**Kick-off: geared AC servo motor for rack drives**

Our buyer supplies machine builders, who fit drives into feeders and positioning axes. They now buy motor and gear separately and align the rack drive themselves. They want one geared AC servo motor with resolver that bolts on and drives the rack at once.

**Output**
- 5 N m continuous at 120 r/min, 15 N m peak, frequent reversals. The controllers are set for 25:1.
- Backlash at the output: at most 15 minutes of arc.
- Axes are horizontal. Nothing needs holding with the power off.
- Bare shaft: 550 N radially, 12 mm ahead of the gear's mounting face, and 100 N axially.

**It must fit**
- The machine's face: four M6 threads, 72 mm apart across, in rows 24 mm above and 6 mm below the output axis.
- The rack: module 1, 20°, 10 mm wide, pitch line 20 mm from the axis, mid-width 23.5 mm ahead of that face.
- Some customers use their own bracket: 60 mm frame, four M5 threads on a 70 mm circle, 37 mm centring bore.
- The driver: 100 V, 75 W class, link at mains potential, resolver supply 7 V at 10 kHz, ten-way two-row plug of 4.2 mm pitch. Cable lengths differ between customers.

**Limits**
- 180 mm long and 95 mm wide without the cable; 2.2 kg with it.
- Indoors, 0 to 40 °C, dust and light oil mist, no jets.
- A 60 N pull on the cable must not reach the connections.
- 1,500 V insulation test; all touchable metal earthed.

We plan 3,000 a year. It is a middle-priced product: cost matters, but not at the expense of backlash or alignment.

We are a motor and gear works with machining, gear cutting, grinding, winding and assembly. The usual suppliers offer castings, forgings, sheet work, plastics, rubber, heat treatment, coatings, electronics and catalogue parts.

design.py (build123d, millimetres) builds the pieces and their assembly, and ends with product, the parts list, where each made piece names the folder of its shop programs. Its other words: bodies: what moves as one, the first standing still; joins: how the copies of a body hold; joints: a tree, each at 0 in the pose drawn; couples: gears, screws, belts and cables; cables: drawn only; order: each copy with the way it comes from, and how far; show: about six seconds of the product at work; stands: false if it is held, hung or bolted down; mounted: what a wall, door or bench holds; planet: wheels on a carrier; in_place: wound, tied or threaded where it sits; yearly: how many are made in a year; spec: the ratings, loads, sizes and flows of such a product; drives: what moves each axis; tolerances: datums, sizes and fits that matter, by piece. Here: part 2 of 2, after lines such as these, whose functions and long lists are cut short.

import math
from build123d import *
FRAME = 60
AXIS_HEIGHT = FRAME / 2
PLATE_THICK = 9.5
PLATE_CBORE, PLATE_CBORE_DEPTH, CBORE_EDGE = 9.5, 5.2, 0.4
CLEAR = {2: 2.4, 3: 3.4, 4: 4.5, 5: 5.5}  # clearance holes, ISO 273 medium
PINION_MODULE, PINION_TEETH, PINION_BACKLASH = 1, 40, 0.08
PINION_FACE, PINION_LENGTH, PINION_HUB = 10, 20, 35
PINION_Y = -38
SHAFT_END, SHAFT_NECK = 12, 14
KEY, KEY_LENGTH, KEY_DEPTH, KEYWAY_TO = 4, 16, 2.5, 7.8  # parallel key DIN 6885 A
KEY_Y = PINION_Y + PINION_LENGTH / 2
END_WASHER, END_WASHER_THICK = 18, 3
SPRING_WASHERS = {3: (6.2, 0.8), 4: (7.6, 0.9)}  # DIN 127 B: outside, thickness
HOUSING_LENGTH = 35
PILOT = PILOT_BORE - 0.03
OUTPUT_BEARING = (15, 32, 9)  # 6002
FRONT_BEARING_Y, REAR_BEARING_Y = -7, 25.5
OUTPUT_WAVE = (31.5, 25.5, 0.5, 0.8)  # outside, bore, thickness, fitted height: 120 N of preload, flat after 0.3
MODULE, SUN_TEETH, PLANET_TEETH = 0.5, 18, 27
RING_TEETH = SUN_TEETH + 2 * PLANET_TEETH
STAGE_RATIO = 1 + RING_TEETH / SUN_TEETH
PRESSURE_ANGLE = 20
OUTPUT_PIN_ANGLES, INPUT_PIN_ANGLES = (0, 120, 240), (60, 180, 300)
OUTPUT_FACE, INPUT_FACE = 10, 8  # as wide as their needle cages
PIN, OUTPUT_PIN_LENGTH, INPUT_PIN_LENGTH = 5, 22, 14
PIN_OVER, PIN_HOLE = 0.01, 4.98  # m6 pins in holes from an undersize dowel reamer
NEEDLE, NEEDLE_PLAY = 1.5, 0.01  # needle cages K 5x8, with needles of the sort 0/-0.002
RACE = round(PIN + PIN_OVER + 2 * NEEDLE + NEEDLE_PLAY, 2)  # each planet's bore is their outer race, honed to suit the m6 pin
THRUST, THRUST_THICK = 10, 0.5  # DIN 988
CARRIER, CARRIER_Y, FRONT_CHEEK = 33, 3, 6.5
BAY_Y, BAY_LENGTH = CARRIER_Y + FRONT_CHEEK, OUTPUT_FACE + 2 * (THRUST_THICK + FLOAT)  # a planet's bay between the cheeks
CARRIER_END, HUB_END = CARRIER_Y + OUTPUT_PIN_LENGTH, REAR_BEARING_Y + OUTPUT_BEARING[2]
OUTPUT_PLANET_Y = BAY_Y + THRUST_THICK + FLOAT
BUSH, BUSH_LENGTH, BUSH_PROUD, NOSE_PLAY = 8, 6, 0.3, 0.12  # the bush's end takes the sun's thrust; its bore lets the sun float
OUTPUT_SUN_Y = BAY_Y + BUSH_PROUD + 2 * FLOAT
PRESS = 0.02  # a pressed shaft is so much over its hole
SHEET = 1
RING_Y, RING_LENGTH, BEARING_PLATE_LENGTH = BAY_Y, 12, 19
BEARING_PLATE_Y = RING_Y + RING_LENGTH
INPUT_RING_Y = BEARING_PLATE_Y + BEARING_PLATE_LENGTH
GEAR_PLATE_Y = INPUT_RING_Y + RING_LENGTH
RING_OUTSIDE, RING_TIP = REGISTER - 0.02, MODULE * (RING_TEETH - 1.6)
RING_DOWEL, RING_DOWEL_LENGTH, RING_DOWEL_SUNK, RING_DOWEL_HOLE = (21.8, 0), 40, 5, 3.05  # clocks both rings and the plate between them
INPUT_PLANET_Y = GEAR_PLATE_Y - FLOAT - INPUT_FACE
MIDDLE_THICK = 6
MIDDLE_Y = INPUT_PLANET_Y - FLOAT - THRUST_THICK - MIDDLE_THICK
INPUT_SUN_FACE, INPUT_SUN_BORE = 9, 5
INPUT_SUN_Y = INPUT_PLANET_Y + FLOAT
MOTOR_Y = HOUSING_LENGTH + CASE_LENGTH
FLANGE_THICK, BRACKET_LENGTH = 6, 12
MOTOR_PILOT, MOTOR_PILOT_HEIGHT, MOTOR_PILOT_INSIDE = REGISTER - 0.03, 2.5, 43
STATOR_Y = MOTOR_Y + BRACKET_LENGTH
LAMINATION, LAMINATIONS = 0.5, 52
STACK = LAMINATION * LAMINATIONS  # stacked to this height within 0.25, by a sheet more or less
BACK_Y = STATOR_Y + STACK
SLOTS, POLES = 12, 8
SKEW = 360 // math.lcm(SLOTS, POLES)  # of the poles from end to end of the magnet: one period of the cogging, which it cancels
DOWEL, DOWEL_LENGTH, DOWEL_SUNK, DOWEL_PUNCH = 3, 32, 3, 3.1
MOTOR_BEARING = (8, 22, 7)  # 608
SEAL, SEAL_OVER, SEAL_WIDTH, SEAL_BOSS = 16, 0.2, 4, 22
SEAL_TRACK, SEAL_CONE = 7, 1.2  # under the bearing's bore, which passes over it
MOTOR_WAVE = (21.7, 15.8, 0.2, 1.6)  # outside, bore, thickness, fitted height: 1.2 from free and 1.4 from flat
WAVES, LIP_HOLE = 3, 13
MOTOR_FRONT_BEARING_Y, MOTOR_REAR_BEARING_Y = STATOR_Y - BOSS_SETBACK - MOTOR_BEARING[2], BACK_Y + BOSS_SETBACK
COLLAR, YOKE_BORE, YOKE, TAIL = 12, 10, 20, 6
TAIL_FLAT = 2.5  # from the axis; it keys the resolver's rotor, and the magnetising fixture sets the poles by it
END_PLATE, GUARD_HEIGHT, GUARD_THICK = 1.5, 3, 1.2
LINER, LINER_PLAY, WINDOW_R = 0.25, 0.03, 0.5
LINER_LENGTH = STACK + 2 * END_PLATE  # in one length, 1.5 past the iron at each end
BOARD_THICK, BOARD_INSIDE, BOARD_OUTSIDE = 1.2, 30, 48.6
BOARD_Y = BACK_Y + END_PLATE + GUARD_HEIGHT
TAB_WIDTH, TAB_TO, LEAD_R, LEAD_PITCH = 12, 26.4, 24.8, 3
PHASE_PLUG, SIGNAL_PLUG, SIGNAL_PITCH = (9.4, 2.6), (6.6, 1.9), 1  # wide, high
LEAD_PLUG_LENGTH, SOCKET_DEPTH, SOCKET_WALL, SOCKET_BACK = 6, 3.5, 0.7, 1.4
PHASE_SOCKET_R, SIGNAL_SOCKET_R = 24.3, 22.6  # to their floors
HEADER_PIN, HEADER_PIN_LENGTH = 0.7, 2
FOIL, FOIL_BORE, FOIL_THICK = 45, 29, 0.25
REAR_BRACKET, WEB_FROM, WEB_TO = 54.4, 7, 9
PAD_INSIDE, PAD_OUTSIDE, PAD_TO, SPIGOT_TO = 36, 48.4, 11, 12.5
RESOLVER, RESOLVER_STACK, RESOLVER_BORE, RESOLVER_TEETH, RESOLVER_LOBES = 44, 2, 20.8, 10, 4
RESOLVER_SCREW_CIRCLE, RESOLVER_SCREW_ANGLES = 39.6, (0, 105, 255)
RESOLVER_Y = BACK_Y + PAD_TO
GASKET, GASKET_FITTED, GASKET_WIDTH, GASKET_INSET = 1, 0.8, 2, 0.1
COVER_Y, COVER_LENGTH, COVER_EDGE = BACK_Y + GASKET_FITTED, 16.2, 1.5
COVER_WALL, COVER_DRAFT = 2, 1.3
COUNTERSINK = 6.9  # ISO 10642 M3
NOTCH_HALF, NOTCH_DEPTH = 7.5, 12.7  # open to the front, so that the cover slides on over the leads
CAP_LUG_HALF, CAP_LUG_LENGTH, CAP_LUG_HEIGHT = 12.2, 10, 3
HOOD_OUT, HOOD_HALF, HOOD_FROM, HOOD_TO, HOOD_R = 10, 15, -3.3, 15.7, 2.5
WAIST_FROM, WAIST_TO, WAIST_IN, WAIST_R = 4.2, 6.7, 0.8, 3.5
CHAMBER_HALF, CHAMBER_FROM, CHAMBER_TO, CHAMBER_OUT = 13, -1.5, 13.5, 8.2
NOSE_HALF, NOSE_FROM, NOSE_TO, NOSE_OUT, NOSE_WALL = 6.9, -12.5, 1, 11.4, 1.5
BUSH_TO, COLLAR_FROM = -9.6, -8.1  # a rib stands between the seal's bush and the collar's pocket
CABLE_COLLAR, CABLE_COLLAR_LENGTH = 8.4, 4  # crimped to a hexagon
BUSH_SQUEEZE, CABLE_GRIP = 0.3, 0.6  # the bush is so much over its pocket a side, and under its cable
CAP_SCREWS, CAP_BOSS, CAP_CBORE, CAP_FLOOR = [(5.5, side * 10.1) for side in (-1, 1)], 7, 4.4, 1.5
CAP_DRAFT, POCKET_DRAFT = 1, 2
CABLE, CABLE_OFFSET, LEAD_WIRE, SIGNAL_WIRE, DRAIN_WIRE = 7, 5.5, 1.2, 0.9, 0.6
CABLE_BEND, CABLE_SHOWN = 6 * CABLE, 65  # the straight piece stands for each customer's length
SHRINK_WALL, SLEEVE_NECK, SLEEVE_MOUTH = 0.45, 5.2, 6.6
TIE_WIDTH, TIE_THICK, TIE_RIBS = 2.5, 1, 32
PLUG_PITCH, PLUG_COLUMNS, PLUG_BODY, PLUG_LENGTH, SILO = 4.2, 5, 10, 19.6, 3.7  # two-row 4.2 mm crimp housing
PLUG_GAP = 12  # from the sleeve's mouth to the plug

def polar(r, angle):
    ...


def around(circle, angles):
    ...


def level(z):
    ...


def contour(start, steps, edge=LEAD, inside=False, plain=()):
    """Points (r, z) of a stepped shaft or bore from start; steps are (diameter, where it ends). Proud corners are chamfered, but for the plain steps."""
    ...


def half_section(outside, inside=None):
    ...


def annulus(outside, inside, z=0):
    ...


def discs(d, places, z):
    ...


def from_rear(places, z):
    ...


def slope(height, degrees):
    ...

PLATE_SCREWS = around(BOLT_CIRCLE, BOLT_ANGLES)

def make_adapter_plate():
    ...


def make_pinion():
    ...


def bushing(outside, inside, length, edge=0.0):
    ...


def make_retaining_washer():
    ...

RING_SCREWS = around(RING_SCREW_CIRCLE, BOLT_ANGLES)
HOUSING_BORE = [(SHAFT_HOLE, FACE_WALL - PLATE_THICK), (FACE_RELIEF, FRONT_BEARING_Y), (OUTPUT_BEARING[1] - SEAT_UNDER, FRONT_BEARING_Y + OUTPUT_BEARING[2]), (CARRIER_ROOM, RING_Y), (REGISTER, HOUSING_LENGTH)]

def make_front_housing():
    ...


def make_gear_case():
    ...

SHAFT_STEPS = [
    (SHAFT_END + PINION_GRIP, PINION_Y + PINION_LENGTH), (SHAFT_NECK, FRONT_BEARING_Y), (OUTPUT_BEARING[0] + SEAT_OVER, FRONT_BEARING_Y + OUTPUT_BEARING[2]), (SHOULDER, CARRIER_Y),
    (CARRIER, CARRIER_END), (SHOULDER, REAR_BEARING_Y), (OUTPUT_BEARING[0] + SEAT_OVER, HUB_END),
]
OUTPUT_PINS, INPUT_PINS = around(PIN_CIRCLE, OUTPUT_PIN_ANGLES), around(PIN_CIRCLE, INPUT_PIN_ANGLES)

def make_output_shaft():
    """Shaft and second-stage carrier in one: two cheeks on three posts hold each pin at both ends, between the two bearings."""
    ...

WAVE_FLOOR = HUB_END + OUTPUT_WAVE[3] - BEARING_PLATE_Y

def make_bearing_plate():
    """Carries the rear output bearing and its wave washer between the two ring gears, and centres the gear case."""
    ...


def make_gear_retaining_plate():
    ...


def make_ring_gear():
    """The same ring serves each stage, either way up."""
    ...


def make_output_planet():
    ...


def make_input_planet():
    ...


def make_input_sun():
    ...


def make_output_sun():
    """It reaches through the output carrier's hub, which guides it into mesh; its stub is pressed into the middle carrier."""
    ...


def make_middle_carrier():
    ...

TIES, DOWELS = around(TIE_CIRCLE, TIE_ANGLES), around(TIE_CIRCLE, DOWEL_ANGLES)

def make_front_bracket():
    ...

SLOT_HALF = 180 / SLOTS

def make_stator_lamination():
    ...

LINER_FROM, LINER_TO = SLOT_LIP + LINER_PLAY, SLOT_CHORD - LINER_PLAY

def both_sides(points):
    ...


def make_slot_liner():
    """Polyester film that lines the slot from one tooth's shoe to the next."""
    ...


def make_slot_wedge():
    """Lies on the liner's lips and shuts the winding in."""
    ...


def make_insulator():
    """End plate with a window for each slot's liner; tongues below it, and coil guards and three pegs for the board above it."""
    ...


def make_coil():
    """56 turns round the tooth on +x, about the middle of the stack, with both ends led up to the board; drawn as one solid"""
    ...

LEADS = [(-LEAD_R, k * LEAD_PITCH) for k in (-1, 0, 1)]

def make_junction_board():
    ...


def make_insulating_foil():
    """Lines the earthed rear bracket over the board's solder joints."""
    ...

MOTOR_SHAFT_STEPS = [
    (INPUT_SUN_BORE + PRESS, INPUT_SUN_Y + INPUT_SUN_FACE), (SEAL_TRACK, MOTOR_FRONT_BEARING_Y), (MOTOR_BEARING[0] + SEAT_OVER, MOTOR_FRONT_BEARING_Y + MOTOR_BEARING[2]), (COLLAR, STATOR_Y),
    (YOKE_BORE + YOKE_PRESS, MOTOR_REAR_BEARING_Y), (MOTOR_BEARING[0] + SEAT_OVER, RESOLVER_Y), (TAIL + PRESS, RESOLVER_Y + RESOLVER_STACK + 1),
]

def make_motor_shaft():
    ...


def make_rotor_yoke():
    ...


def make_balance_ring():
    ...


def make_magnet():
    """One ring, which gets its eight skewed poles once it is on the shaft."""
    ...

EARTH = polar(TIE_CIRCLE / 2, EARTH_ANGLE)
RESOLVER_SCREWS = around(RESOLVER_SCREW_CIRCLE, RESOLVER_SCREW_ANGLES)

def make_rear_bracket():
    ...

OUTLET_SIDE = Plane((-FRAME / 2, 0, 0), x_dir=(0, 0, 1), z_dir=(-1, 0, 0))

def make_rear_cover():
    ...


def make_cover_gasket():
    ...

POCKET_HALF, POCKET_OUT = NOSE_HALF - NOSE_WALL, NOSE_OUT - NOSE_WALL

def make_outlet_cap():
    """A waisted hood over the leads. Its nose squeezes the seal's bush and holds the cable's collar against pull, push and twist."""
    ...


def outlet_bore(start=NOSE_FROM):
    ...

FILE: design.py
def make_cable_outlet():
    """The cap's seal: a flat frame whose underside follows the cover's draft, and a bush round the cable."""
    lean = slope(HOOD_TO, COVER_DRAFT)
    with BuildPart() as outlet:
        with BuildSketch(level(GASKET)):
            with Locations((HOOD_FROM, 0)):
                RectangleRounded(HOOD_TO - WAIST_IN - HOOD_FROM, 2 * HOOD_HALF, HOOD_R, align=(Align.MIN, Align.CENTER))
            with Locations((NOSE_FROM, 0)):
                Rectangle(-NOSE_FROM, 2 * NOSE_HALF, align=(Align.MIN, Align.CENTER))
            with Locations((CHAMBER_FROM, 0)):
                RectangleRounded(NOTCH_DEPTH - CHAMBER_FROM, 2 * CAP_LUG_HALF + 0.6, 1, align=(Align.MIN, Align.CENTER), mode=Mode.SUBTRACT)
        extrude(amount=-GASKET - lean)
        with BuildSketch(Plane.XZ):
            Polygon((NOSE_FROM, 0), (NOSE_FROM, -1), (HOOD_TO, -1), (HOOD_TO, -lean), (0, 0), align=None)
        extrude(amount=HOOD_HALF + 1, both=True, mode=Mode.SUBTRACT)
        with BuildSketch(Plane.YZ.offset(NOSE_FROM)) as bush:
            half, top = POCKET_HALF + BUSH_SQUEEZE, POCKET_OUT + BUSH_SQUEEZE
            Polygon(*[(y, z) for z, y in both_sides([(GASKET, half), (top, half - slope(top, POCKET_DRAFT))])], align=None)
            fillet(bush.vertices().group_by(Axis.Y)[-1], 0.8)
        extrude(amount=BUSH_TO - BUSH_SQUEEZE - NOSE_FROM)
        add(outlet_bore(), mode=Mode.SUBTRACT)
    return outlet.part


# ================================================================ bought parts
CAP_HEAD = {3: (5.5, 2.5), 4: (7, 3), 5: (8.5, 4)}  # ISO 4762: head, key
PAN_HEAD = {2: (4, 1.6), 3: (5.6, 2.4)}  # ISO 7045: head, height


def make_cap_screw(d, length):
    head, key = CAP_HEAD[d]
    with BuildPart() as screw:
        revolve(half_section([(d / 2 - d / 8, -length), (d / 2, d / 8 - length), (d / 2, 0), (head / 2, 0), (head / 2, 0.9 * d), (head / 2 - d / 10, d)]), Axis.Z)
        with BuildSketch(level(d)):
            RegularPolygon(key / 2, 6, major_radius=False)
        extrude(amount=-0.55 * d, mode=Mode.SUBTRACT)
    return screw.part


def make_pan_screw(d, length):
    head, height = PAN_HEAD[d]
    with BuildPart() as screw:
        revolve(half_section([(d / 2 - d / 8, -length), (d / 2, d / 8 - length), (d / 2, 0), (head / 2, 0), (head / 2, 0.45 * height), (0.3 * head, height)]), Axis.Z)
        with BuildSketch(level(height)):
            Rectangle(0.5 * head, d / 5)
            Rectangle(d / 5, 0.5 * head)
        extrude(amount=-0.6 * height, mode=Mode.SUBTRACT)
    return screw.part


def make_cover_screw():
    with BuildPart() as screw:  # ISO 10642 M3x8
        revolve(half_section([(1.2, -8), (1.5, -7.7), (1.5, -1.86), (3.36, 0)]), Axis.Z)
        with BuildSketch():
            RegularPolygon(1, 6, major_radius=False)
        extrude(amount=-1.3, mode=Mode.SUBTRACT)
    return screw.part


def make_pin(d, length):
    with BuildPart() as pin:
        revolve(half_section(contour(0, [(d, length)], 0.3)), Axis.Z)
    return pin.part


def make_inner_ring(bearing):
    bore, outside, width = bearing
    return bushing(bore + 0.32 * (outside - bore), bore, width, 0.2)


def make_outer_ring(bearing):
    bore, outside, width = bearing
    seal, land = bore + 0.32 * (outside - bore) + 0.1, outside - 0.25 * (outside - bore)
    with BuildPart() as ring:
        revolve(half_section(contour(0, [(outside, width)], 0.3), contour(0, [(land, 0.3), (seal, width - 0.3), (land, width)], 0, True)), Axis.Z)
    return ring.part


def make_key():
    with BuildPart() as key:
        with BuildSketch(Plane((0, 0, 0), x_dir=(0, 0, 1), z_dir=(1, 0, 0))):
            SlotOverall(KEY_LENGTH, KEY)
        extrude(amount=KEY)
    return key.part


def make_spring_washer(d):
    """Pressed flat by its screw."""
    outside, thick = SPRING_WASHERS[d]
    with BuildPart() as washer:
        extrude(annulus(outside, d + 0.1), thick)
        Box(outside, 0.4, 4, align=(Align.MIN, Align.CENTER, Align.CENTER), mode=Mode.SUBTRACT)
    return washer.part


def make_wave_washer(outside, bore, thick, height):
    """At its fitted height."""
    with BuildPart() as wave:
        for k in range(9):
            with BuildSketch(Plane.XZ.rotated((0, 0, k * 45 / WAVES))):
                with Locations((bore / 2, (height - thick) * math.sin(k * math.pi / 8) ** 2)):
                    Rectangle((outside - bore) / 2, thick, align=Align.MIN)
        loft()
    with BuildPart() as washer:
        with PolarLocations(0, WAVES):
            add(wave.part)
    return washer.part


def make_needle_cage(length):
    return bushing(RACE, PIN + PIN_OVER + NEEDLE_PLAY, length, 0.2)


def make_shaft_seal():
    r, bore = (SEAL + SEAL_OVER) / 2, SEAL_TRACK / 2
    with BuildPart() as seal:
        revolve(half_section([(r - 0.3, 0), (r, 0.3), (r, SEAL_WIDTH)], [(r - 1, 0), (r - 1, 3), (bore + 1.3, 3), (bore + 1.3, 0.5), (bore + 0.4, 0.5), (bore, 1.2), (bore + 0.6, SEAL_WIDTH)]), Axis.Z)
    return seal.part


def plug_section(size, play=0.0):
    """One corner is cut, as a key."""
    with BuildSketch(Plane.YZ) as section:
        Rectangle(size[0] + 2 * play, size[1] + 2 * play)
        chamfer(section.vertices().group_by(Axis.Y)[0].sort_by(Axis.X)[0], 0.6)
    return section.sketch


def make_lead_plug(size):
    """A small crimp housing that points to +x, with a latch on top; its contacts are left out"""
    top = size[1] / 2
    with BuildPart() as plug:
        extrude(plug_section(size), LEAD_PLUG_LENGTH, dir=(-1, 0, 0))
        with BuildSketch(Plane.XZ):
            Polygon((-0.8, top), (-2.2, top + 0.4), (-2.2, top), align=None)
        extrude(amount=1, both=True)
    return plug.part


def socket_room(size):
    with BuildPart() as room:
        extrude(plug_section(size, 0.05), LEAD_PLUG_LENGTH, dir=(-1, 0, 0))
        with Locations((-1.5, 0, 0)):
            Box(1.5, 2.4, size[1] / 2 + SOCKET_WALL, align=(Align.CENTER, Align.CENTER, Align.MIN))  # the latch's window
    return room.part


def socket_block(size):
    with BuildPart() as block:
        with Locations((SOCKET_BACK, 0, 0)):
            Box(SOCKET_BACK + SOCKET_DEPTH, size[0] + 2 * SOCKET_WALL, size[1] + 2 * SOCKET_WALL, align=(Align.MAX, Align.CENTER, Align.CENTER))
    return block.part


HEADER_RISE = PHASE_PLUG[1] / 2 + SOCKET_WALL


def make_phase_header():
    block, room = socket_block(PHASE_PLUG), socket_room(PHASE_PLUG)
    with BuildPart() as header:
        add(block)
        add(room, mode=Mode.SUBTRACT)
        extrude(discs(HEADER_PIN, [(x + PHASE_SOCKET_R, y) for x, y in LEADS], -HEADER_RISE), -HEADER_PIN_LENGTH)
    return header.part


def make_cable_collar():
    """Crimped into the cable's jacket."""
    with BuildPart() as collar:
        with BuildSketch(Plane.YZ):
            RegularPolygon(CABLE_COLLAR / 2, 6, major_radius=False)
            Circle((CABLE - CABLE_GRIP) / 2, mode=Mode.SUBTRACT)
        extrude(amount=CABLE_COLLAR_LENGTH / 2, both=True)
    return collar.part


def make_resolver_stator():
    """Wound stack with three slots for trimming its zero, and a six-way socket toward the outlet."""
    block, room = socket_block(SIGNAL_PLUG), socket_room(SIGNAL_PLUG)
    with BuildPart() as stator:
        with BuildSketch():
            add(annulus(RESOLVER - 0.03, 34.8))
            with PolarLocations(14.5, RESOLVER_TEETH, start_angle=18):
                Rectangle(8.6, 2.6)
            with PolarLocations(10.9, RESOLVER_TEETH, start_angle=18):
                Rectangle(1.8, 4.6)
            Circle(RESOLVER_BORE / 2, mode=Mode.SUBTRACT)
            for a in RESOLVER_SCREW_ANGLES:
                with Locations(Pos(*polar(RESOLVER_SCREW_CIRCLE / 2, a)) * Rot(0, 0, a + 90)):
                    SlotOverall(6, CLEAR[2], mode=Mode.SUBTRACT)
        extrude(amount=RESOLVER_STACK)
        with BuildPart(mode=Mode.PRIVATE) as coil:
            with BuildSketch(Plane.YZ.offset(13.4)):
                with Locations((0, RESOLVER_STACK / 2)):
                    RectangleRounded(5.4, RESOLVER_STACK + 2.4, 1.2)
            extrude(amount=3.6)
        with PolarLocations(0, RESOLVER_TEETH, start_angle=18):
            add(coil.part)
        with Locations((-SIGNAL_SOCKET_R, 0, RESOLVER_STACK / 2)):
            add(block)
            add(room, mode=Mode.SUBTRACT)
    return stator.part


def make_resolver_rotor():
    """The flat in its bore faces a lobe."""
    with BuildPart() as rotor:
        with BuildSketch():
            with BuildLine():
                Spline([polar(RESOLVER_BORE / 2 - 0.75 + 0.6 * math.cos(math.radians(RESOLVER_LOBES * a)), a) for a in range(0, 360, 15)], periodic=True)
            make_face()
            Circle(TAIL / 2, mode=Mode.SUBTRACT)
            with Locations((TAIL_FLAT + 0.02, 0)):
                Rectangle(1, TAIL, align=(Align.MIN, Align.CENTER))
        extrude(amount=RESOLVER_STACK)
    return rotor.part


EARTH_TAG_THICK, EARTH_TAG_LENGTH, EARTH_TAG_TURN = 0.6, 7.5, -110


def make_earth_terminal():
    with BuildPart() as tag:
        with BuildSketch():
            Circle(2.7)
            Rectangle(EARTH_TAG_LENGTH - 1, 2, align=(Align.MIN, Align.CENTER))
            Circle(1.6, mode=Mode.SUBTRACT)
        extrude(amount=EARTH_TAG_THICK)
        with BuildSketch(Plane.YZ.offset(4)):
            with Locations((0, 1.1)):
                Circle(1.05)
        extrude(amount=EARTH_TAG_LENGTH - 4)
    return tag.part


# The cable leaves the cap's nose forward, bends outward and runs straight to its plug.
CABLE_MOUTH = Vector(-FRAME / 2 - CABLE_OFFSET, COVER_Y + NOSE_FROM, AXIS_HEIGHT)
CABLE_START = CABLE_MOUTH + Vector(-CABLE_BEND, -CABLE_BEND, 0)
CABLE_LINE = Edge.make_line(CABLE_START, CABLE_START + Vector(-CABLE_SHOWN, 0, 0))
PLUG_PLACE = Pos(*(CABLE_START + Vector(-CABLE_SHOWN - PLUG_GAP, 0, 0))) * Rot(0, 0, 180)
TIE_AT, SLEEVE_AT, NECK_AT = 0.51, 0.575, 0.72  # shares of the length from the bend to the sleeve's mouth


def cable_plane(share):
    way = CABLE_LINE.tangent_at(share)
    return Plane(CABLE_LINE.position_at(share), x_dir=Vector(0, 0, 1).cross(way).normalized(), z_dir=way)


def make_cable_sleeve():
    """Heat-shrink tube, drawn where it lies; it necks down where the jacket ends."""
    shrunk = CABLE + 2 * SHRINK_WALL
    rows = [(SLEEVE_AT + k * (NECK_AT - SLEEVE_AT) / 3, shrunk) for k in range(4)] + [(NECK_AT + 0.025, shrunk - 1.2), (NECK_AT + 0.065, SLEEVE_NECK), (0.92, SLEEVE_NECK + 0.2), (1, SLEEVE_MOUTH)]
    with BuildPart() as sleeve:
        for wall, mode in ((0, Mode.ADD), (SHRINK_WALL, Mode.SUBTRACT)):
            for share, d in rows:
                with BuildSketch(cable_plane(share)):
                    Circle(d / 2 - wall)
            loft(ruled=True, mode=mode)
    return sleeve.part


def make_cable_tie():
    """A marker tie: ribbed band, head and a flag along the cable."""
    r = CABLE / 2
    with BuildPart() as tie:
        extrude(annulus(2 * (r + TIE_THICK), 2 * r, -TIE_WIDTH / 2), TIE_WIDTH)
        with PolarLocations(r + TIE_THICK, TIE_RIBS):
            Box(0.4, 0.4, TIE_WIDTH - 0.8, mode=Mode.SUBTRACT)
        with Locations((0, r + 2, 0)):
            Box(4, 3.2, 4.6)
        with Locations(Pos(0, r + 2.4, -3) * Rot(0, 8, 0)):
            Box(2.6, 1.2, 20)
    return tie.part


PLUG_WAYS = [((column - (PLUG_COLUMNS - 1) / 2) * PLUG_PITCH, row * PLUG_PITCH / 2) for column in range(PLUG_COLUMNS) for row in (1, -1)]
PLUG_CONTACT_FROM = 3


def make_plug():
    """Ten-way crimp housing along x, with keyed silos and its latch below."""
    with BuildPart() as plug:
        Box(PLUG_BODY, PLUG_COLUMNS * PLUG_PITCH + 0.6, 2 * PLUG_PITCH + 1.2, align=(Align.MIN, Align.CENTER, Align.CENTER))
        Box(1.2, PLUG_COLUMNS * PLUG_PITCH + 1.8, 2 * PLUG_PITCH + 1.2, align=(Align.MIN, Align.CENTER, Align.CENTER))  # grip ribs at the wires' end
        with BuildSketch(Plane.YZ.offset(PLUG_BODY)) as silos:
            with Locations(*PLUG_WAYS):
                Rectangle(SILO, SILO)
            keyed = [PLUG_WAYS[k] for k in (1, 2, 4, 7, 9)]
            chamfer([v for v in silos.vertices() for u, w in keyed if abs(v.X - u) < 2 and -2 < v.Y - w < 0], 0.7)
        extrude(amount=PLUG_LENGTH - PLUG_BODY)
        with BuildSketch(Plane.XZ):
            Polygon((6, -4.5), (9, -4.5), (9, -6.3), (15, -6.3), (15, -5.3), (17.5, -7.3), (1.5, -7.8), (1.5, -6.6), (6, -6.4), align=None)
        extrude(amount=1.7, both=True)
        with BuildSketch(Plane.YZ):
            with Locations(*PLUG_WAYS):
                Rectangle(2.4, 2.4)
        extrude(amount=PLUG_LENGTH, mode=Mode.SUBTRACT)
    return plug.part


def make_plug_contact():
    with BuildPart() as contact:
        Box(14.5, 2.4, 2.4, align=(Align.MIN, Align.CENTER, Align.CENTER))
        with Locations((14.5, 0, 0)):
            Box(7, 1.2, 1.2, align=(Align.MAX, Align.CENTER, Align.CENTER), mode=Mode.SUBTRACT)
    return contact.part


# ================================================================ placing
def at(y, place=(0, 0), turn=0):
    """A piece's place: on the axis at y, or beside it."""
    return Location((0, y, AXIS_HEIGHT), (-90, 0, 0)) * Pos(*place) * Rot(0, 0, turn)


def spot(y, place=(0, 0)):
    return [place[0], y, AXIS_HEIGHT - place[1]]


FLIP = Rot(180, 0, 0)
OUTPUT_WASHER_YS, INPUT_WASHER_Y = (BAY_Y, BAY_Y + BAY_LENGTH - THRUST_THICK), MIDDLE_Y + MIDDLE_THICK
END_WASHER_Y = PINION_Y - END_WASHER_THICK
SLOT_ANGLES = [(2 * k + 1) * SLOT_HALF for k in range(SLOTS)]
WEDGE_PLACE = Plane((LINER_FROM + LINER, 0, LINER_LENGTH / 2), x_dir=(0, 0, 1), z_dir=(1, 0, 0)).location
PHASE_SOCKET = at(BOARD_Y + BOARD_THICK + HEADER_RISE, (-PHASE_SOCKET_R, 0))
SIGNAL_SOCKET = at(RESOLVER_Y + RESOLVER_STACK / 2, (-SIGNAL_SOCKET_R, 0))
OUTLET = at(COVER_Y) * OUTLET_SIDE.location
COLLAR_PLACE = OUTLET * Pos((COLLAR_FROM + HOOD_FROM) / 2, 0, CABLE_OFFSET)

if __name__ == "__main__":
    lamination, insulator, coil, balance_ring = make_stator_lamination(), make_insulator(), make_coil(), make_balance_ring()
    liner, wedge, ring_gear = make_slot_liner(), make_slot_wedge(), make_ring_gear()
    output_planet, input_planet, thrust_washer = make_output_planet(), make_input_planet(), bushing(THRUST, PIN + 0.1, THRUST_THICK)
    output_cage, input_cage = make_needle_cage(OUTPUT_FACE), make_needle_cage(INPUT_FACE)
    output_pin, input_pin, dowel = make_pin(PIN + PIN_OVER, OUTPUT_PIN_LENGTH), make_pin(PIN + PIN_OVER, INPUT_PIN_LENGTH), make_pin(DOWEL, DOWEL_LENGTH)
    output_inner, output_outer = make_inner_ring(OUTPUT_BEARING), make_outer_ring(OUTPUT_BEARING)
    motor_inner, motor_outer = make_inner_ring(MOTOR_BEARING), make_outer_ring(MOTOR_BEARING)
    plate_screw, case_screw, through_screw, ring_screw = make_cap_screw(5, 12), make_cap_screw(4, 40), make_cap_screw(3, 40), make_cap_screw(3, 50)
    small_screw, cover_screw = make_pan_screw(2, 5), make_cover_screw()
    plug_contact = make_plug_contact()
    assembly = Compound(children=[
        at(0) * make_front_housing(),  # Front housing-1
        at(-PLATE_THICK) * make_adapter_plate(),  # Adapter plate-1
        *[at(PLATE_CBORE_DEPTH - PLATE_THICK, p) * FLIP * plate_screw for p in PLATE_SCREWS],  # Plate screw, thread lock
        at(HOUSING_LENGTH) * make_gear_case(),  # Gear case-1
        *[at(y) * output_outer for y in (FRONT_BEARING_Y, REAR_BEARING_Y)],  # Output bearing outer ring
        *[at(y) * output_inner for y in (FRONT_BEARING_Y, REAR_BEARING_Y)],  # Output bearing inner ring
        at(HUB_END) * make_wave_washer(*OUTPUT_WAVE),  # Output wave washer-1
        at(RING_Y - RING_DOWEL_SUNK, RING_DOWEL) * make_pin(DOWEL, RING_DOWEL_LENGTH),  # Ring dowel-1
        *[at(y) * ring_gear for y in (RING_Y, INPUT_RING_Y)],  # Ring gear
        at(BEARING_PLATE_Y) * make_bearing_plate(),  # Bearing plate-1
        at(GEAR_PLATE_Y) * make_gear_retaining_plate(),  # Gear retaining plate-1
        *[at(GEAR_PLATE_Y + SHEET, p) * ring_screw for p in RING_SCREWS],  # Ring screw, thread lock
        at(0) * make_output_shaft(),  # Output shaft-1
        at(KEY_Y, (SHAFT_END / 2 - KEY_DEPTH, 0)) * make_key(),  # Key-1
        at(PINION_Y) * make_pinion(),  # Pinion-1
        at(END_WASHER_Y) * make_retaining_washer(),  # Retaining washer-1
        at(END_WASHER_Y - SPRING_WASHERS[4][1]) * make_spring_washer(4),  # Spring washer-1
        at(END_WASHER_Y - SPRING_WASHERS[4][1]) * FLIP * make_cap_screw(4, 12),  # End screw-1
        *[at(CARRIER_Y, p) * output_pin for p in OUTPUT_PINS],  # Output planet pin
        *[at(OUTPUT_PLANET_Y, p, a) * output_planet for p, a in zip(OUTPUT_PINS, OUTPUT_PIN_ANGLES)],  # Output planet
        *[at(OUTPUT_PLANET_Y, p) * output_cage for p in OUTPUT_PINS],  # Output needle cage
        *[at(y, p) * thrust_washer for y in OUTPUT_WASHER_YS for p in OUTPUT_PINS],  # Thrust washer
        at(BAY_Y + BUSH_PROUD - BUSH_LENGTH) * bushing(BUSH + PRESS, PIN, BUSH_LENGTH, 0.2),  # Sun bush-1
        at(OUTPUT_SUN_Y) * make_output_sun(),  # Output sun-1
        at(MIDDLE_Y) * make_middle_carrier(),  # Middle carrier-1
        *[at(MIDDLE_Y, p) * input_pin for p in INPUT_PINS],  # Input planet pin
        *[at(INPUT_PLANET_Y, p, a) * input_planet for p, a in zip(INPUT_PINS, INPUT_PIN_ANGLES)],  # Input planet
        *[at(INPUT_PLANET_Y, p) * input_cage for p in INPUT_PINS],  # Input needle cage
        *[at(INPUT_WASHER_Y, p) * thrust_washer for p in INPUT_PINS],  # Thrust washer
        at(MOTOR_Y) * make_front_bracket(),  # Front bracket-1
        *[at(MOTOR_Y + FLANGE_THICK, p) * case_screw for p in PLATE_SCREWS],  # Case screw, thread lock
        at(MOTOR_Y - MOTOR_PILOT_HEIGHT) * make_shaft_seal(),  # Shaft seal-1
        at(MOTOR_FRONT_BEARING_Y - MOTOR_WAVE[3]) * make_wave_washer(*MOTOR_WAVE),  # Wave washer-1
        *[at(y) * motor_outer for y in (MOTOR_FRONT_BEARING_Y, MOTOR_REAR_BEARING_Y)],  # Motor bearing outer ring
        *[at(y) * motor_inner for y in (MOTOR_FRONT_BEARING_Y, MOTOR_REAR_BEARING_Y)],  # Motor bearing inner ring
        at(0) * make_motor_shaft(),  # Motor shaft-1
        at(INPUT_SUN_Y) * make_input_sun(),  # Input sun-1
        at(STATOR_Y + SHEET) * make_rotor_yoke(),  # Rotor yoke-1
        at(STATOR_Y + SHEET) * make_magnet(),  # Rotor magnet-1
        *[at(y) * balance_ring for y in (STATOR_Y, BACK_Y - SHEET)],  # Balance ring
        *[at(STATOR_Y + k * LAMINATION) * lamination for k in range(LAMINATIONS)],  # Stator lamination
        *[at(STATOR_Y - DOWEL_SUNK, p) * dowel for p in DOWELS],  # Stator dowel
        *[place * insulator for place in (at(STATOR_Y) * FLIP, at(BACK_Y))],  # Insulator
        *[at(STATOR_Y + STACK / 2, turn=k * 360 / SLOTS) * coil for k in range(SLOTS)],  # Stator coil
        *[at(STATOR_Y - END_PLATE, turn=a) * liner for a in SLOT_ANGLES],  # Slot liner
        *[at(STATOR_Y - END_PLATE, turn=a) * WEDGE_PLACE * wedge for a in SLOT_ANGLES],  # Slot wedge
        at(BOARD_Y) * make_junction_board(),  # Junction board-1
        PHASE_SOCKET * make_phase_header(),  # Phase header-1
        PHASE_SOCKET * make_lead_plug(PHASE_PLUG),  # Phase plug-1
        SIGNAL_SOCKET * make_lead_plug(SIGNAL_PLUG),  # Resolver plug-1
        at(BACK_Y) * make_rear_bracket(),  # Rear bracket-1
        at(BACK_Y + WEB_FROM - FOIL_THICK) * make_insulating_foil(),  # Insulating foil-1
        *[at(BACK_Y + WEB_TO, p) * through_screw for p in TIES],  # Through screw, thread lock
        at(RESOLVER_Y) * make_resolver_rotor(),  # Resolver rotor-1
        at(RESOLVER_Y) * make_resolver_stator(),  # Resolver stator-1
        *[at(RESOLVER_Y + RESOLVER_STACK, p) * small_screw for p in RESOLVER_SCREWS],  # Resolver screw, thread lock
        at(BACK_Y + WEB_TO, EARTH, EARTH_TAG_TURN) * make_earth_terminal(),  # Earth terminal-1
        at(BACK_Y + WEB_TO + EARTH_TAG_THICK, EARTH) * make_spring_washer(3),  # Earth lock washer-1
        at(BACK_Y + WEB_TO + EARTH_TAG_THICK + SPRING_WASHERS[3][1], EARTH) * make_pan_screw(3, 6),  # Earth screw-1
        at(BACK_Y) * make_cover_gasket(),  # Cover gasket-1
        at(COVER_Y) * make_rear_cover(),  # Rear cover-1
        OUTLET * make_cable_outlet(),  # Cable outlet-1
        COLLAR_PLACE * make_cable_collar(),  # Cable collar-1
        OUTLET * make_outlet_cap(),  # Outlet cap-1
        *[OUTLET * place * small_screw for place in from_rear(CAP_SCREWS, CAP_LUG_HEIGHT + CAP_FLOOR)],  # Outlet screw, thread lock
        *[at(COVER_Y + COVER_LENGTH - (COUNTERSINK - 6.72) / 2, p) * cover_screw for p in DOWELS],  # Cover screw, thread lock
        Location() * make_cable_sleeve(),  # Cable sleeve-1
        cable_plane(TIE_AT).location * make_cable_tie(),  # Cable tie-1
        PLUG_PLACE * make_plug(),  # Plug-1
        *[PLUG_PLACE * Pos(PLUG_CONTACT_FROM, *way) * plug_contact for way in PLUG_WAYS],  # Plug contact
    ])


# ================================================================ wiring
def cable(d, finish, *stations):
    return {"d": d, "finish": finish, "through": [["frame", [round(v, 2) for v in Vector(p)], [round(v, 3) for v in Vector(way).normalized()]] for p, way in stations]}


PHASE_COLOURS, EARTH_COLOUR = ("red plastic", "white plastic", "black plastic"), "green plastic"
SIGNAL_COLOURS = ("yellow plastic", "blue plastic", "orange plastic", "grey plastic", "brown plastic", "#6a4a8c plastic")
PLUG_COLOURS = [SIGNAL_COLOURS[k] for k in (0, 2, 1, 3, 5, 4)] + [EARTH_COLOUR, *PHASE_COLOURS]  # the resolver's pairs at one end, earth and phases at the other
FORWARD, OUTWARD = Vector(0, -1, 0), Vector(-1, 0, 0)

JACKET_START = Vector(-FRAME / 2 - CABLE_OFFSET, COVER_Y + HOOD_FROM + 1, AXIS_HEIGHT)
BEND = 4  # the wires' tightest


def gauge(colour):
    return SIGNAL_WIRE if colour in SIGNAL_COLOURS else LEAD_WIRE


def plugged_lead(colour, socket, across, offset):
    """From the back of a plug, round a bend under the cap and into the jacket."""
    start, end = (socket * Pos(-LEAD_PLUG_LENGTH, across, 0)).position, JACKET_START + Vector(offset)
    bend = Vector(end.X + BEND, start.Y, start.Z)
    return cable(gauge(colour), colour, (start, OUTWARD), (bend, OUTWARD), (bend + (OUTWARD + FORWARD) * BEND, FORWARD), (end, FORWARD))


def phase_lead(k):
    return plugged_lead(PHASE_COLOURS[k], PHASE_SOCKET, (k - 1) * LEAD_PITCH, (0.3, 0, 1.4 * (1 - k)))


def resolver_lead(k):
    return plugged_lead(SIGNAL_COLOURS[k], SIGNAL_SOCKET, (k - 2.5) * SIGNAL_PITCH, (-1, 0, SIGNAL_WIRE * (2.5 - k)))


def earth_lead(d, finish, offset):
    tag = at(BACK_Y + WEB_TO, EARTH, EARTH_TAG_TURN)
    start, behind = ((tag * Pos(x, 0, 1.1)).position for x in (EARTH_TAG_LENGTH, 0))
    end, way = JACKET_START + Vector(offset), (start - behind).normalized()
    bend = start + (way + OUTWARD) * 0.7 * BEND
    return cable(d, finish, (start, way), (bend, OUTWARD), (bend + (OUTWARD + FORWARD) * BEND, FORWARD), (end, FORWARD))


def plug_wire(k):
    u, v = PLUG_WAYS[k]
    mouth, contact = ((PLUG_PLACE * Pos(x, u, v)).position for x in (0, PLUG_CONTACT_FROM))
    start = CABLE_LINE.position_at(1) + (mouth - PLUG_PLACE.position) * 0.2
    return cable(gauge(PLUG_COLOURS[k]), PLUG_COLOURS[k], (start, CABLE_LINE.tangent_at(1) + (mouth - start).normalized()), (mouth, contact - mouth), (contact, contact - mouth))


def along_cable(*shares):
    return [(CABLE_LINE.position_at(s), CABLE_LINE.tangent_at(s)) for s in shares]


# ================================================================ product
def copies(name, *numbers):
    return [f"{name}-{n}" for n in numbers]


def put(*names, way=1, travel=40, **more):
    """A step of assembly: from the rear (way 1) or from the front (way -1)."""
    return {"put": list(names), "from": [0, way, 0], "travel": travel, **more}


def from_left(*names, travel=20):
    return {"put": list(names), "from": [-1, 0, 0], "travel": travel}


def made(folder, material, finish):
    return {"folder": folder, "material": material, "finish": finish}


def bought(name, material, finish, grams, **more):
    return {"bought": name, "material": material, "finish": finish, "grams": grams, **more}


def hinge(name, on, place=(0, 0), y=0):
    return {"name": name, "type": "hinge", "on": on, "moves": name, "at": spot(y, place), "axis": [0, 1, 0]}


PAINT, DIE_CAST, GEAR_STEEL = "#252b33 paint", "aluminium A380", "case-hardening steel 16MnCr5"
THREE, FOUR = (1, 2, 3), (1, 2, 3, 4)
RATED_TORQUE, PEAK_TORQUE = 5, 15
SLOT_NUMBERS = range(1, SLOTS + 1)
TOOTH_FORCE = round(PEAK_TORQUE * 2000 / (PINION_MODULE * PINION_TEETH) / math.cos(math.radians(PRESSURE_ANGLE)))
PLANET_RATIO = -RING_TEETH / PLANET_TEETH
RESOLVER_NAME = "variable-reluctance resolver 4X, frameless, 44 mm, 7 V 10 kHz"
PLUG_NAME = "plug, crimp housing 2 x 5, 4.2 mm pitch, with contacts, 250 V 9 A"

product = {
    "name": "Geared AC servo actuator with adapter plate and spur pinion",
    "yearly": 3000,
    "pieces": {
        "Adapter plate": made("adapter_plate", "aluminium 6061-T6", "aluminium"),
        "Pinion": made("pinion", "steel C45", "blackened steel"),
        "Retaining washer": made("retaining_washer", "stainless steel 303", "stainless steel"),
        "Front housing": made("front_housing", DIE_CAST, PAINT),
        "Gear case": made("gear_case", DIE_CAST, PAINT),
        "Output shaft": made("output_shaft", "alloy steel 42CrMo4", "steel"),
        "Bearing plate": made("bearing_plate", "aluminium 6061-T6", "aluminium"),
        "Gear retaining plate": made("gear_retaining_plate", "spring steel", "steel"),
        "Ring gear": made("ring_gear", "alloy steel 42CrMo4", "steel"),
        "Output planet": made("output_planet", GEAR_STEEL, "steel"),
        "Input planet": made("input_planet", GEAR_STEEL, "steel"),
        "Output sun": made("output_sun", GEAR_STEEL, "steel"),
        "Input sun": made("input_sun", GEAR_STEEL, "steel"),
        "Middle carrier": made("middle_carrier", "alloy steel 42CrMo4", "steel"),
        "Front bracket": made("front_bracket", DIE_CAST, PAINT),
        "Rear bracket": made("rear_bracket", DIE_CAST, "aluminium"),
        "Rear cover": made("rear_cover", DIE_CAST, PAINT),
        "Stator lamination": made("stator_lamination", "electrical steel M400-50A", "#24272a paint"),
        "Insulator": made("insulator", "PA6 V0", "white plastic"),
        "Slot liner": made("slot_liner", "PET", "white plastic"),
        "Slot wedge": made("slot_wedge", "PET", "white plastic"),
        "Junction board": made("junction_board", "FR4", "green plastic"),
        "Insulating foil": made("insulating_foil", "PET", "white plastic"),
        "Motor shaft": made("motor_shaft", "steel C45", "steel"),
        "Rotor yoke": made("rotor_yoke", "free-cutting steel 11SMnPb30", "steel"),
        "Balance ring": made("balance_ring", "brass C260", "brass"),
        "Cover gasket": made("cover_gasket", "rubber NBR", "black rubber"),
        "Cable outlet": made("cable_outlet", "rubber NBR", "black rubber"),
        "Outlet cap": made("outlet_cap", "PBT-GF30 V0", "black plastic"),
        "Plate screw, thread lock": {"bought": "ISO4762 M5x12", "finish": "stainless steel"},
        "End screw": {"bought": "ISO4762 M4x12", "finish": "stainless steel"},
        "Case screw, thread lock": {"bought": "ISO4762 M4x40", "finish": "blackened steel"},
        "Ring screw, thread lock": {"bought": "ISO4762 M3x50"},
        "Through screw, thread lock": {"bought": "ISO4762 M3x40"},
        "Earth screw": {"bought": "ISO7045 M3x6"},
        "Resolver screw, thread lock": {"bought": "ISO7045 M2x5"},
        "Outlet screw, thread lock": {"bought": "ISO7045 M2x5", "finish": "blackened steel"},
        "Cover screw, thread lock": {"bought": "ISO10642 M3x8", "finish": "blackened steel"},
        "Stator dowel": {"bought": f"ISO2338 {DOWEL}x{DOWEL_LENGTH}"},
        "Ring dowel": {"bought": f"ISO2338 {DOWEL}x{RING_DOWEL_LENGTH}"},
        "Output bearing outer ring": {"bought": "BEARING 6002"},
        "Output bearing inner ring": {"bought": "BEARING 6002"},
        "Motor bearing outer ring": {"bought": "BEARING 608"},
        "Motor bearing inner ring": {"bought": "BEARING 608"},
        "Spring washer": bought("spring lock washer DIN 127 B4", "stainless steel 304", "stainless steel", 0.2),
        "Earth lock washer": bought("spring lock washer DIN 127 B3", "spring steel", "zinc steel", 0.1),
        "Key": bought("parallel key DIN 6885 A 4x4x16", "steel C45", "steel", 1.9),
        "Output planet pin": bought("hardened ground dowel pin ISO 8734 5x22, 60 HRC", "bearing steel 100Cr6", "steel", 3.4),
        "Input planet pin": bought("hardened ground dowel pin ISO 8734 5x14, 60 HRC", "bearing steel 100Cr6", "steel", 2.2),
        "Output needle cage": bought("needle roller bearing, roller and cage assembly K 5x8x10", "bearing steel 100Cr6", "steel", 0.9),
        "Input needle cage": bought("needle roller bearing, roller and cage assembly K 5x8x8", "bearing steel 100Cr6", "steel", 0.7),
        "Sun bush": bought("sintered bronze bush 5x8x6", "sintered bronze", "bronze", 1.2),
        "Thrust washer": bought("hardened shim washer DIN 988 5x10x0.5", "spring steel", "steel", 0.2),
        "Shaft seal": bought("rotary shaft lip seal 7x16x4 NBR", "rubber NBR", "black rubber", 1.2),
        "Wave washer": bought("wave spring washer for bearing 608, free height 2.8, 27 N at 1.6", "spring steel", "steel", 0.3),
        "Output wave washer": bought("wave spring washer for bearing 6002, free height 1.7, 120 N at 0.8", "spring steel", "steel", 1),
        "Rotor magnet": bought(f"neodymium ring magnet N35SH, radial, 26x20x24, magnetised in place to {POLES} poles, skewed {SKEW} degrees", "neodymium", "nickel", 39),
        "Stator coil": bought("motor winding, enamelled copper wire 0.355 mm class F, 56 turns", "copper", "copper", 4),
        "Resolver stator": bought(RESOLVER_NAME, "electrical steel M270-35A", "steel", 16),
        "Resolver rotor": bought(RESOLVER_NAME, "electrical steel M270-35A", "steel", 4),
        "Earth terminal": bought("ring terminal M3, crimped on the earth lead and the screen's drain wire", "brass C260", "tin", 0.2),
        "Phase header": bought("board connector header, side entry, keyed, 3 ways, 3 mm pitch, 250 V 3 A", "PA6 V0", "white plastic", 0.3),
        "Phase plug": bought("crimp plug, keyed and latching, 3 ways, 3 mm pitch, 250 V 3 A", "PA6 V0", "white plastic", 0.2),
        "Resolver plug": bought("crimp plug, keyed and latching, 6 ways, 1 mm pitch, 50 V 1 A", "PA6 V0", "white plastic", 0.1),
        "Cable collar": bought("crimp ferrule for 7 mm cable, hexagon 8.4 x 4", "brass C260", "tin", 0.9),
        "Cable sleeve": bought("heat-shrink cable sleeve 12/6", "LDPE", "black plastic", 1.3),
        "Cable tie": bought("marker cable tie 2.5 mm", "PA6", "#d8d8cc plastic", 0.3),
        "Plug": bought(PLUG_NAME, "PA6 V0", "#dedbc4 plastic", 2.6),
        "Plug contact": bought(PLUG_NAME, "brass C260", "tin", 0.15),
    },
    "bodies": {
        "frame": ["Front housing-1"],
        "output": ["Output shaft-1", "Key-1", "Pinion-1", "Retaining washer-1", "Spring washer-1", "End screw-1", "Sun bush-1",
                   *copies("Output bearing inner ring", 1, 2), *copies("Output planet pin", *THREE), *copies("Thrust washer", *range(1, 7))],
        "middle carrier": ["Middle carrier-1", "Output sun-1", *copies("Input planet pin", *THREE), *copies("Thrust washer", 7, 8, 9)],
        "rotor": ["Motor shaft-1", "Input sun-1", "Rotor yoke-1", "Rotor magnet-1", "Resolver rotor-1", *copies("Balance ring", 1, 2), *copies("Motor bearing inner ring", 1, 2)],
        # Each needle cage rolls between pin and planet and is counted with the planet
        **{f"output planet {n}": [f"Output planet-{n}", f"Output needle cage-{n}"] for n in THREE},
        **{f"input planet {n}": [f"Input planet-{n}", f"Input needle cage-{n}"] for n in THREE},
    },
    "joins": [
        *[[f"Output bearing inner ring-{n}", "Output shaft-1", "press"] for n in (1, 2)],
        *[[f"Motor bearing inner ring-{n}", "Motor shaft-1", "press"] for n in (1, 2)],
        *[[part, "Front housing-1", "press"] for part in ("Output bearing outer ring-1", "Ring dowel-1")],
        *[[part, "Output shaft-1", "press"] for part in ("Pinion-1", "Sun bush-1")],
        ["Output sun-1", "Middle carrier-1", "press"],
        *[[f"{part}-{n}", seat, "press"] for n in THREE for part, seat in (("Output planet pin", "Output shaft-1"), ("Input planet pin", "Middle carrier-1"))],
        *[[part, "Motor shaft-1", "press"] for part in ("Input sun-1", "Rotor yoke-1", "Resolver rotor-1")],
        *[[part, "Rotor yoke-1", "glue"] for part in ("Rotor magnet-1", *copies("Balance ring", 1, 2))],  # toughened epoxy, cured at 65 C, so that the warm yoke doesn't crack the magnet
        ["Shaft seal-1", "Front bracket-1", "press"],
        *[[f"Stator dowel-{n}", "Front bracket-1", "press"] for n in (1, 2)],  # m6 in H7 is only a light drive fit; the thread behind each shuts it in
        ["Insulating foil-1", "Rear bracket-1", "glue"],
        *[[f"Stator lamination-{n + 1}", f"Stator lamination-{n}", "weld"] for n in range(1, LAMINATIONS)],  # a flush laser seam along each scoop joins all sheets in metal
        *[[part, "Junction board-1", "solder"] for part in ("Phase header-1", *copies("Stator coil", *SLOT_NUMBERS))],
        *[[f"Stator coil-{n}", "Insulator-2", "tie"] for n in SLOT_NUMBERS],
        *[[f"{part}-{n}", f"{seat}-{n}", "glue"] for n in SLOT_NUMBERS for part, seat in (("Slot liner", "Stator coil"), ("Slot wedge", "Slot liner"))],  # impregnating varnish
        ["Junction board-1", "Insulator-2", "glue"],  # epoxy, on the rim and round the pegs
        ["Phase plug-1", "Phase header-1", "snap"], ["Resolver plug-1", "Resolver stator-1", "snap"],
    ],
    "joints": [
        hinge("output", "frame"),
        hinge("middle carrier", "frame", y=MIDDLE_Y),  # it floats in the planets of both stages
        hinge("rotor", "frame", y=STATOR_Y),
        *[hinge(f"output planet {n}", "output", OUTPUT_PINS[n - 1], OUTPUT_PLANET_Y) for n in THREE],
        *[hinge(f"input planet {n}", "middle carrier", INPUT_PINS[n - 1], INPUT_PLANET_Y) for n in THREE],
    ],
    "couples": [
        *[{"follows": f"output planet {n}", "drive": "output", "ratio": PLANET_RATIO, "between": [f"Output planet-{n}", "Ring gear-1"], "planet": True} for n in THREE],
        {"follows": "middle carrier", "drive": "output", "ratio": STAGE_RATIO, "between": ["Output sun-1", "Output planet-1"], "planet": True},
        *[{"follows": f"input planet {n}", "drive": "middle carrier", "ratio": PLANET_RATIO, "between": [f"Input planet-{n}", "Ring gear-2"], "planet": True} for n in THREE],
        {"follows": "rotor", "drive": "middle carrier", "ratio": STAGE_RATIO, "between": ["Input sun-1", "Input planet-1"], "planet": True},
    ],
    "drives": [{"joint": "output", "by": ["Stator lamination-26", "Rotor magnet-1"], "rated": RATED_TORQUE, "peak": PEAK_TORQUE, "speed": 720, "brake": False}],
    # Rails, all from the external driver through the ten-way plug and one unbroken cable:
    #   phases U, V, W: 140 V link, 1.05 A rated, 3 A peak, on 0.3 mm2 wire to the phase plug, the junction board and its twelve coils
    #   earth: to its own locked screw on the bare rear bracket; from there through the screws to every housing, and through the stack's bare end face and its seams to every sheet
    #   resolver: excitation 7 V 10 kHz 50 mA, sine and cosine back, three pairs to the resolver plug
    #   screens: the twisted pairs lie in a foil of their own, apart from the phases, and its drain wire lies on the braid;
    #     the drain is crimped into the earth terminal
    # There is no brake. Fuses and current limit are the driver's; the machine's stop button cuts its supply.
    "cables": [
        *[phase_lead(k) for k in range(3)],
        earth_lead(LEAD_WIRE, EARTH_COLOUR, (0.3, 0, -2.6)),
        earth_lead(DRAIN_WIRE, "tin", (1.4, 0, -2.4)),
        *[resolver_lead(k) for k in range(6)],
        cable(CABLE, "black rubber", (JACKET_START, FORWARD), (CABLE_MOUTH, FORWARD), (CABLE_MOUTH + OUTWARD * CABLE_BEND + Vector(*polar(CABLE_BEND, -45)), OUTWARD + FORWARD), *along_cable(0, 0.3, 0.6, NECK_AT)),
        cable(SLEEVE_NECK - 2 * SHRINK_WALL, "black rubber", *along_cable(NECK_AT, 0.87, 1)),
        *[plug_wire(k) for k in range(len(PLUG_WAYS))],
    ],
    "order": [
        {"group": "stator", "steps": [
            {"put": ["Stator lamination-1"]},
            *[put(f"Stator lamination-{n}", travel=5) for n in range(2, LAMINATIONS + 1)],  # pressed on a mandrel and welded; the end faces are lapped bare, and the rim is painted
            put("Insulator-1", way=-1), put("Insulator-2"), put(*copies("Slot liner", *SLOT_NUMBERS)),
            {"put": copies("Stator coil", *SLOT_NUMBERS), "in_place": "wound"}, put(*copies("Slot wedge", *SLOT_NUMBERS)),
            put("Junction board-1"), put("Phase header-1")]},  # soldered; then, with the header masked, the winding is varnished, baked and tested at 1500 V
        {"group": "front bracket", "steps": [
            {"put": ["Front bracket-1"]}, put("Shaft seal-1", way=-1), put(*copies("Stator dowel", 1, 2)), put("Wave washer-1")]},  # the washer is laid in grease
        {"group": "rotor", "steps": [
            {"put": ["Motor shaft-1"]}, put("Balance ring-1", travel=45), put("Rotor yoke-1", travel=45), put("Rotor magnet-1", travel=45), put("Balance ring-2"),
            # It is balanced by drilling the rings, then magnetised in a fixture with skewed slots that takes the tail's flat, so that each motor's poles stand alike to its resolver.
            put("Motor bearing inner ring-1", "Motor bearing outer ring-1", way=-1),
            # The sun is too wide to pass the seal, so the bracket goes on before it. The shaft's bare rear shoulder stands on a hollow anvil, which takes the 4 kN of the press.
            put("@front bracket", way=-1, travel=60), put("Input sun-1", way=-1),
            put("Motor bearing inner ring-2", "Motor bearing outer ring-2")]},  # pressed with the sun's face on the anvil
        {"group": "rear bracket", "steps": [{"put": ["Rear bracket-1"]}, put("Insulating foil-1", way=-1)]},
        {"group": "motor", "steps": [
            {"put": ["@rotor"]}, put("@stator", travel=60), put("@rear bracket"), put(*copies("Through screw, thread lock", *FOUR), travel=50),
            put("Resolver rotor-1"),  # pressed with the sun's face on the anvil, not through the bearings
            put("Resolver stator-1"), put(*copies("Resolver screw, thread lock", *THREE)),  # the last degree or two are trimmed with direct current in the winding
            put("Cover gasket-1"),
            # The cable comes cut to the customer's length, with its seal, collar, plugs and terminal on it, and hangs beside the motor until the cap goes on.
            from_left("Phase plug-1", "Resolver plug-1"), put("Earth terminal-1"), put("Earth lock washer-1"), put("Earth screw-1"),
            put("Rear cover-1"), put(*copies("Cover screw, thread lock", 1, 2)),
            from_left("Cable outlet-1"), from_left("Cable collar-1"), from_left("Outlet cap-1"), from_left(*copies("Outlet screw, thread lock", 1, 2))]},
        # All six needle cages go in packed with grease.
        *[{"group": f"output planet {n}", "steps": [{"put": [f"Output planet-{n}"]}, put(f"Output needle cage-{n}"), put(f"Thrust washer-{n}", way=-1), put(f"Thrust washer-{n + 3}")]} for n in THREE],
        {"group": "output shaft", "steps": [
            {"put": ["Output shaft-1"]}, put("Sun bush-1"),
            *[{"put": [f"@output planet {n}"], "from": [x, 0, -y], "travel": 25} for n, (x, y) in zip(THREE, around(2, OUTPUT_PIN_ANGLES))],
            put(*copies("Output planet pin", *THREE)),
            put("Output bearing inner ring-1", "Output bearing outer ring-1", way=-1, travel=50), put("Output bearing inner ring-2", "Output bearing outer ring-2")]},
        {"group": "bearing plate", "steps": [{"put": ["Bearing plate-1"]}, put("Output wave washer-1", way=-1)]},
        *[{"group": f"input planet {n}", "steps": [{"put": [f"Input planet-{n}"]}, put(f"Input needle cage-{n}")]} for n in THREE],
        {"group": "middle carrier", "steps": [{"put": ["Middle carrier-1"]}, put("Output sun-1", way=-1), put(*copies("Input planet pin", *THREE))]},
        {"put": ["Front housing-1"]}, put("Ring dowel-1"), put("@output shaft", travel=80),  # the housing is warmed to 80 C, and the front bearing drops into its seat
        put("Ring gear-1"), put("@bearing plate"), put("Ring gear-2"),
        # The sealed rear bearing parts the two stages: the output stage gets its 2.5 g of grease through the hub's bore, before the sun closes it.
        put("@middle carrier", travel=55), put(*copies("Thrust washer", 7, 8, 9)), *[put(f"@input planet {n}") for n in THREE],
        # The output is turned to centre the rings; the screws, class 12.9, are drawn to 1.7 N m on dry faces; only then the input stage gets its 3 g of grease through the plate's hole.
        put("Gear retaining plate-1"), put(*copies("Ring screw, thread lock", *FOUR), travel=60),
        put("Gear case-1"), put("@motor"), put(*copies("Case screw, thread lock", *FOUR), travel=95),
        put("Adapter plate-1", way=-1, travel=45), put(*copies("Plate screw, thread lock", *FOUR), way=-1),
        {"put": ["Key-1"], "from": [1, 0, 0], "travel": 15},
        put("Pinion-1", way=-1),  # warmed to 200 C and slid up to the shoulder
        put("Retaining washer-1", way=-1), put("Spring washer-1", way=-1), put("End screw-1", way=-1),  # with thread lock
        from_left("Cable sleeve-1", travel=30), {"put": ["Cable tie-1"], "in_place": "tied"},
        from_left("Plug-1", *copies("Plug contact", *range(1, 11)), travel=30),
    ],
    "show": [{"move": {"output": 360}, "seconds": 2.5}, {"move": {"output": 270}, "seconds": 1}, {"move": {"output": 180}, "seconds": 1}, {"move": {"output": 0}, "seconds": 1.5}],
    "tolerances": {
        "Output shaft": {"features": [*[{"at": [0, d / 2, end - 4], "size": "js5", "ra": 0.4} for d, end in (SHAFT_STEPS[k] for k in (0, 2, 6))],  # pinion and bearings
                                      *[{"at": [x, y, CARRIER_Y + 3], "position": 0.03} for x, y in OUTPUT_PINS]]},
        **{planet: {"features": [{"at": [RACE / 2, 0, face / 2], "size": "JS6", "ra": 0.2}]} for planet, face in (("Output planet", OUTPUT_FACE), ("Input planet", INPUT_FACE))},
        "Bearing plate": {"features": [{"at": [OUTPUT_BEARING[1] / 2, 0, WAVE_FLOOR - 5], "size": "H7", "position": 0.03, "ra": 0.8},
                                       {"at": [0, RING_OUTSIDE / 2, BEARING_PLATE_LENGTH / 2], "size": "js6"}]},
        "Motor shaft": {"features": [*[{"at": [0, MOTOR_BEARING[0] / 2, y + 2], "size": "js5", "ra": 0.4} for y in (MOTOR_FRONT_BEARING_Y, MOTOR_REAR_BEARING_Y)],
                                     {"at": [0, MOTOR_SHAFT_STEPS[0][0] / 2, INPUT_SUN_Y + INPUT_SUN_FACE / 2], "size": "h5", "ra": 0.4}]},  # this fit alone drives the first sun
        "Input sun": {"features": [{"at": [INPUT_SUN_BORE / 2, 0, INPUT_SUN_FACE / 2], "size": "H6", "ra": 0.4}]},
        "Rear bracket": {"datums": [[0, REAR_BRACKET / 2 - 1, 0], [MOTOR_BEARING[1] / 2, 0, WEB_FROM / 2]],
                         "features": [{"at": [RESOLVER / 2, 0, (PAD_TO + SPIGOT_TO) / 2], "size": "H7", "position": 0.04}]},  # centres the resolver in its 0.15 gap
        "Front housing": {"datums": [[FRAME / 2 - 2, 0, 0], [PILOT / 2, 0, -PLATE_THICK / 2]],
                          "features": [{"at": [d / 2, 0, end - 5], "size": size, "position": 0.04, "ra": 0.8} for (d, end), size in ((HOUSING_BORE[2], "JS7"), (HOUSING_BORE[4], "H7"))]},
    },
    "stands": False,
    "mounted": ["Adapter plate-1"],
    "spec": {
        "size": [None, 160, None],
        "grams": 1800,
        "volts": 100, "watts": 75,
        "loads": [{"joint": "output", "newton_metres": PEAK_TORQUE},
                  {"on": "Pinion-1", "newtons": TOOTH_FORCE, "way": [0, 0, -1], "at": spot(PINION_Y + PINION_FACE / 2)},  # the teeth's force at peak torque
                  {"on": "Output shaft-1", "newtons": 550, "way": [0, 0, -1], "at": spot(-12)},
                  {"on": "Pinion-1", "newtons": 100, "way": [0, 1, 0], "at": spot(PINION_Y)},
                  {"on": "Cable collar-1", "newtons": 60, "way": [0, -1, 0], "at": list(COLLAR_PLACE.position)}],  # a pull on the cable
        "mates": [["Front housing-1", "PCD 70"]],
    },
}
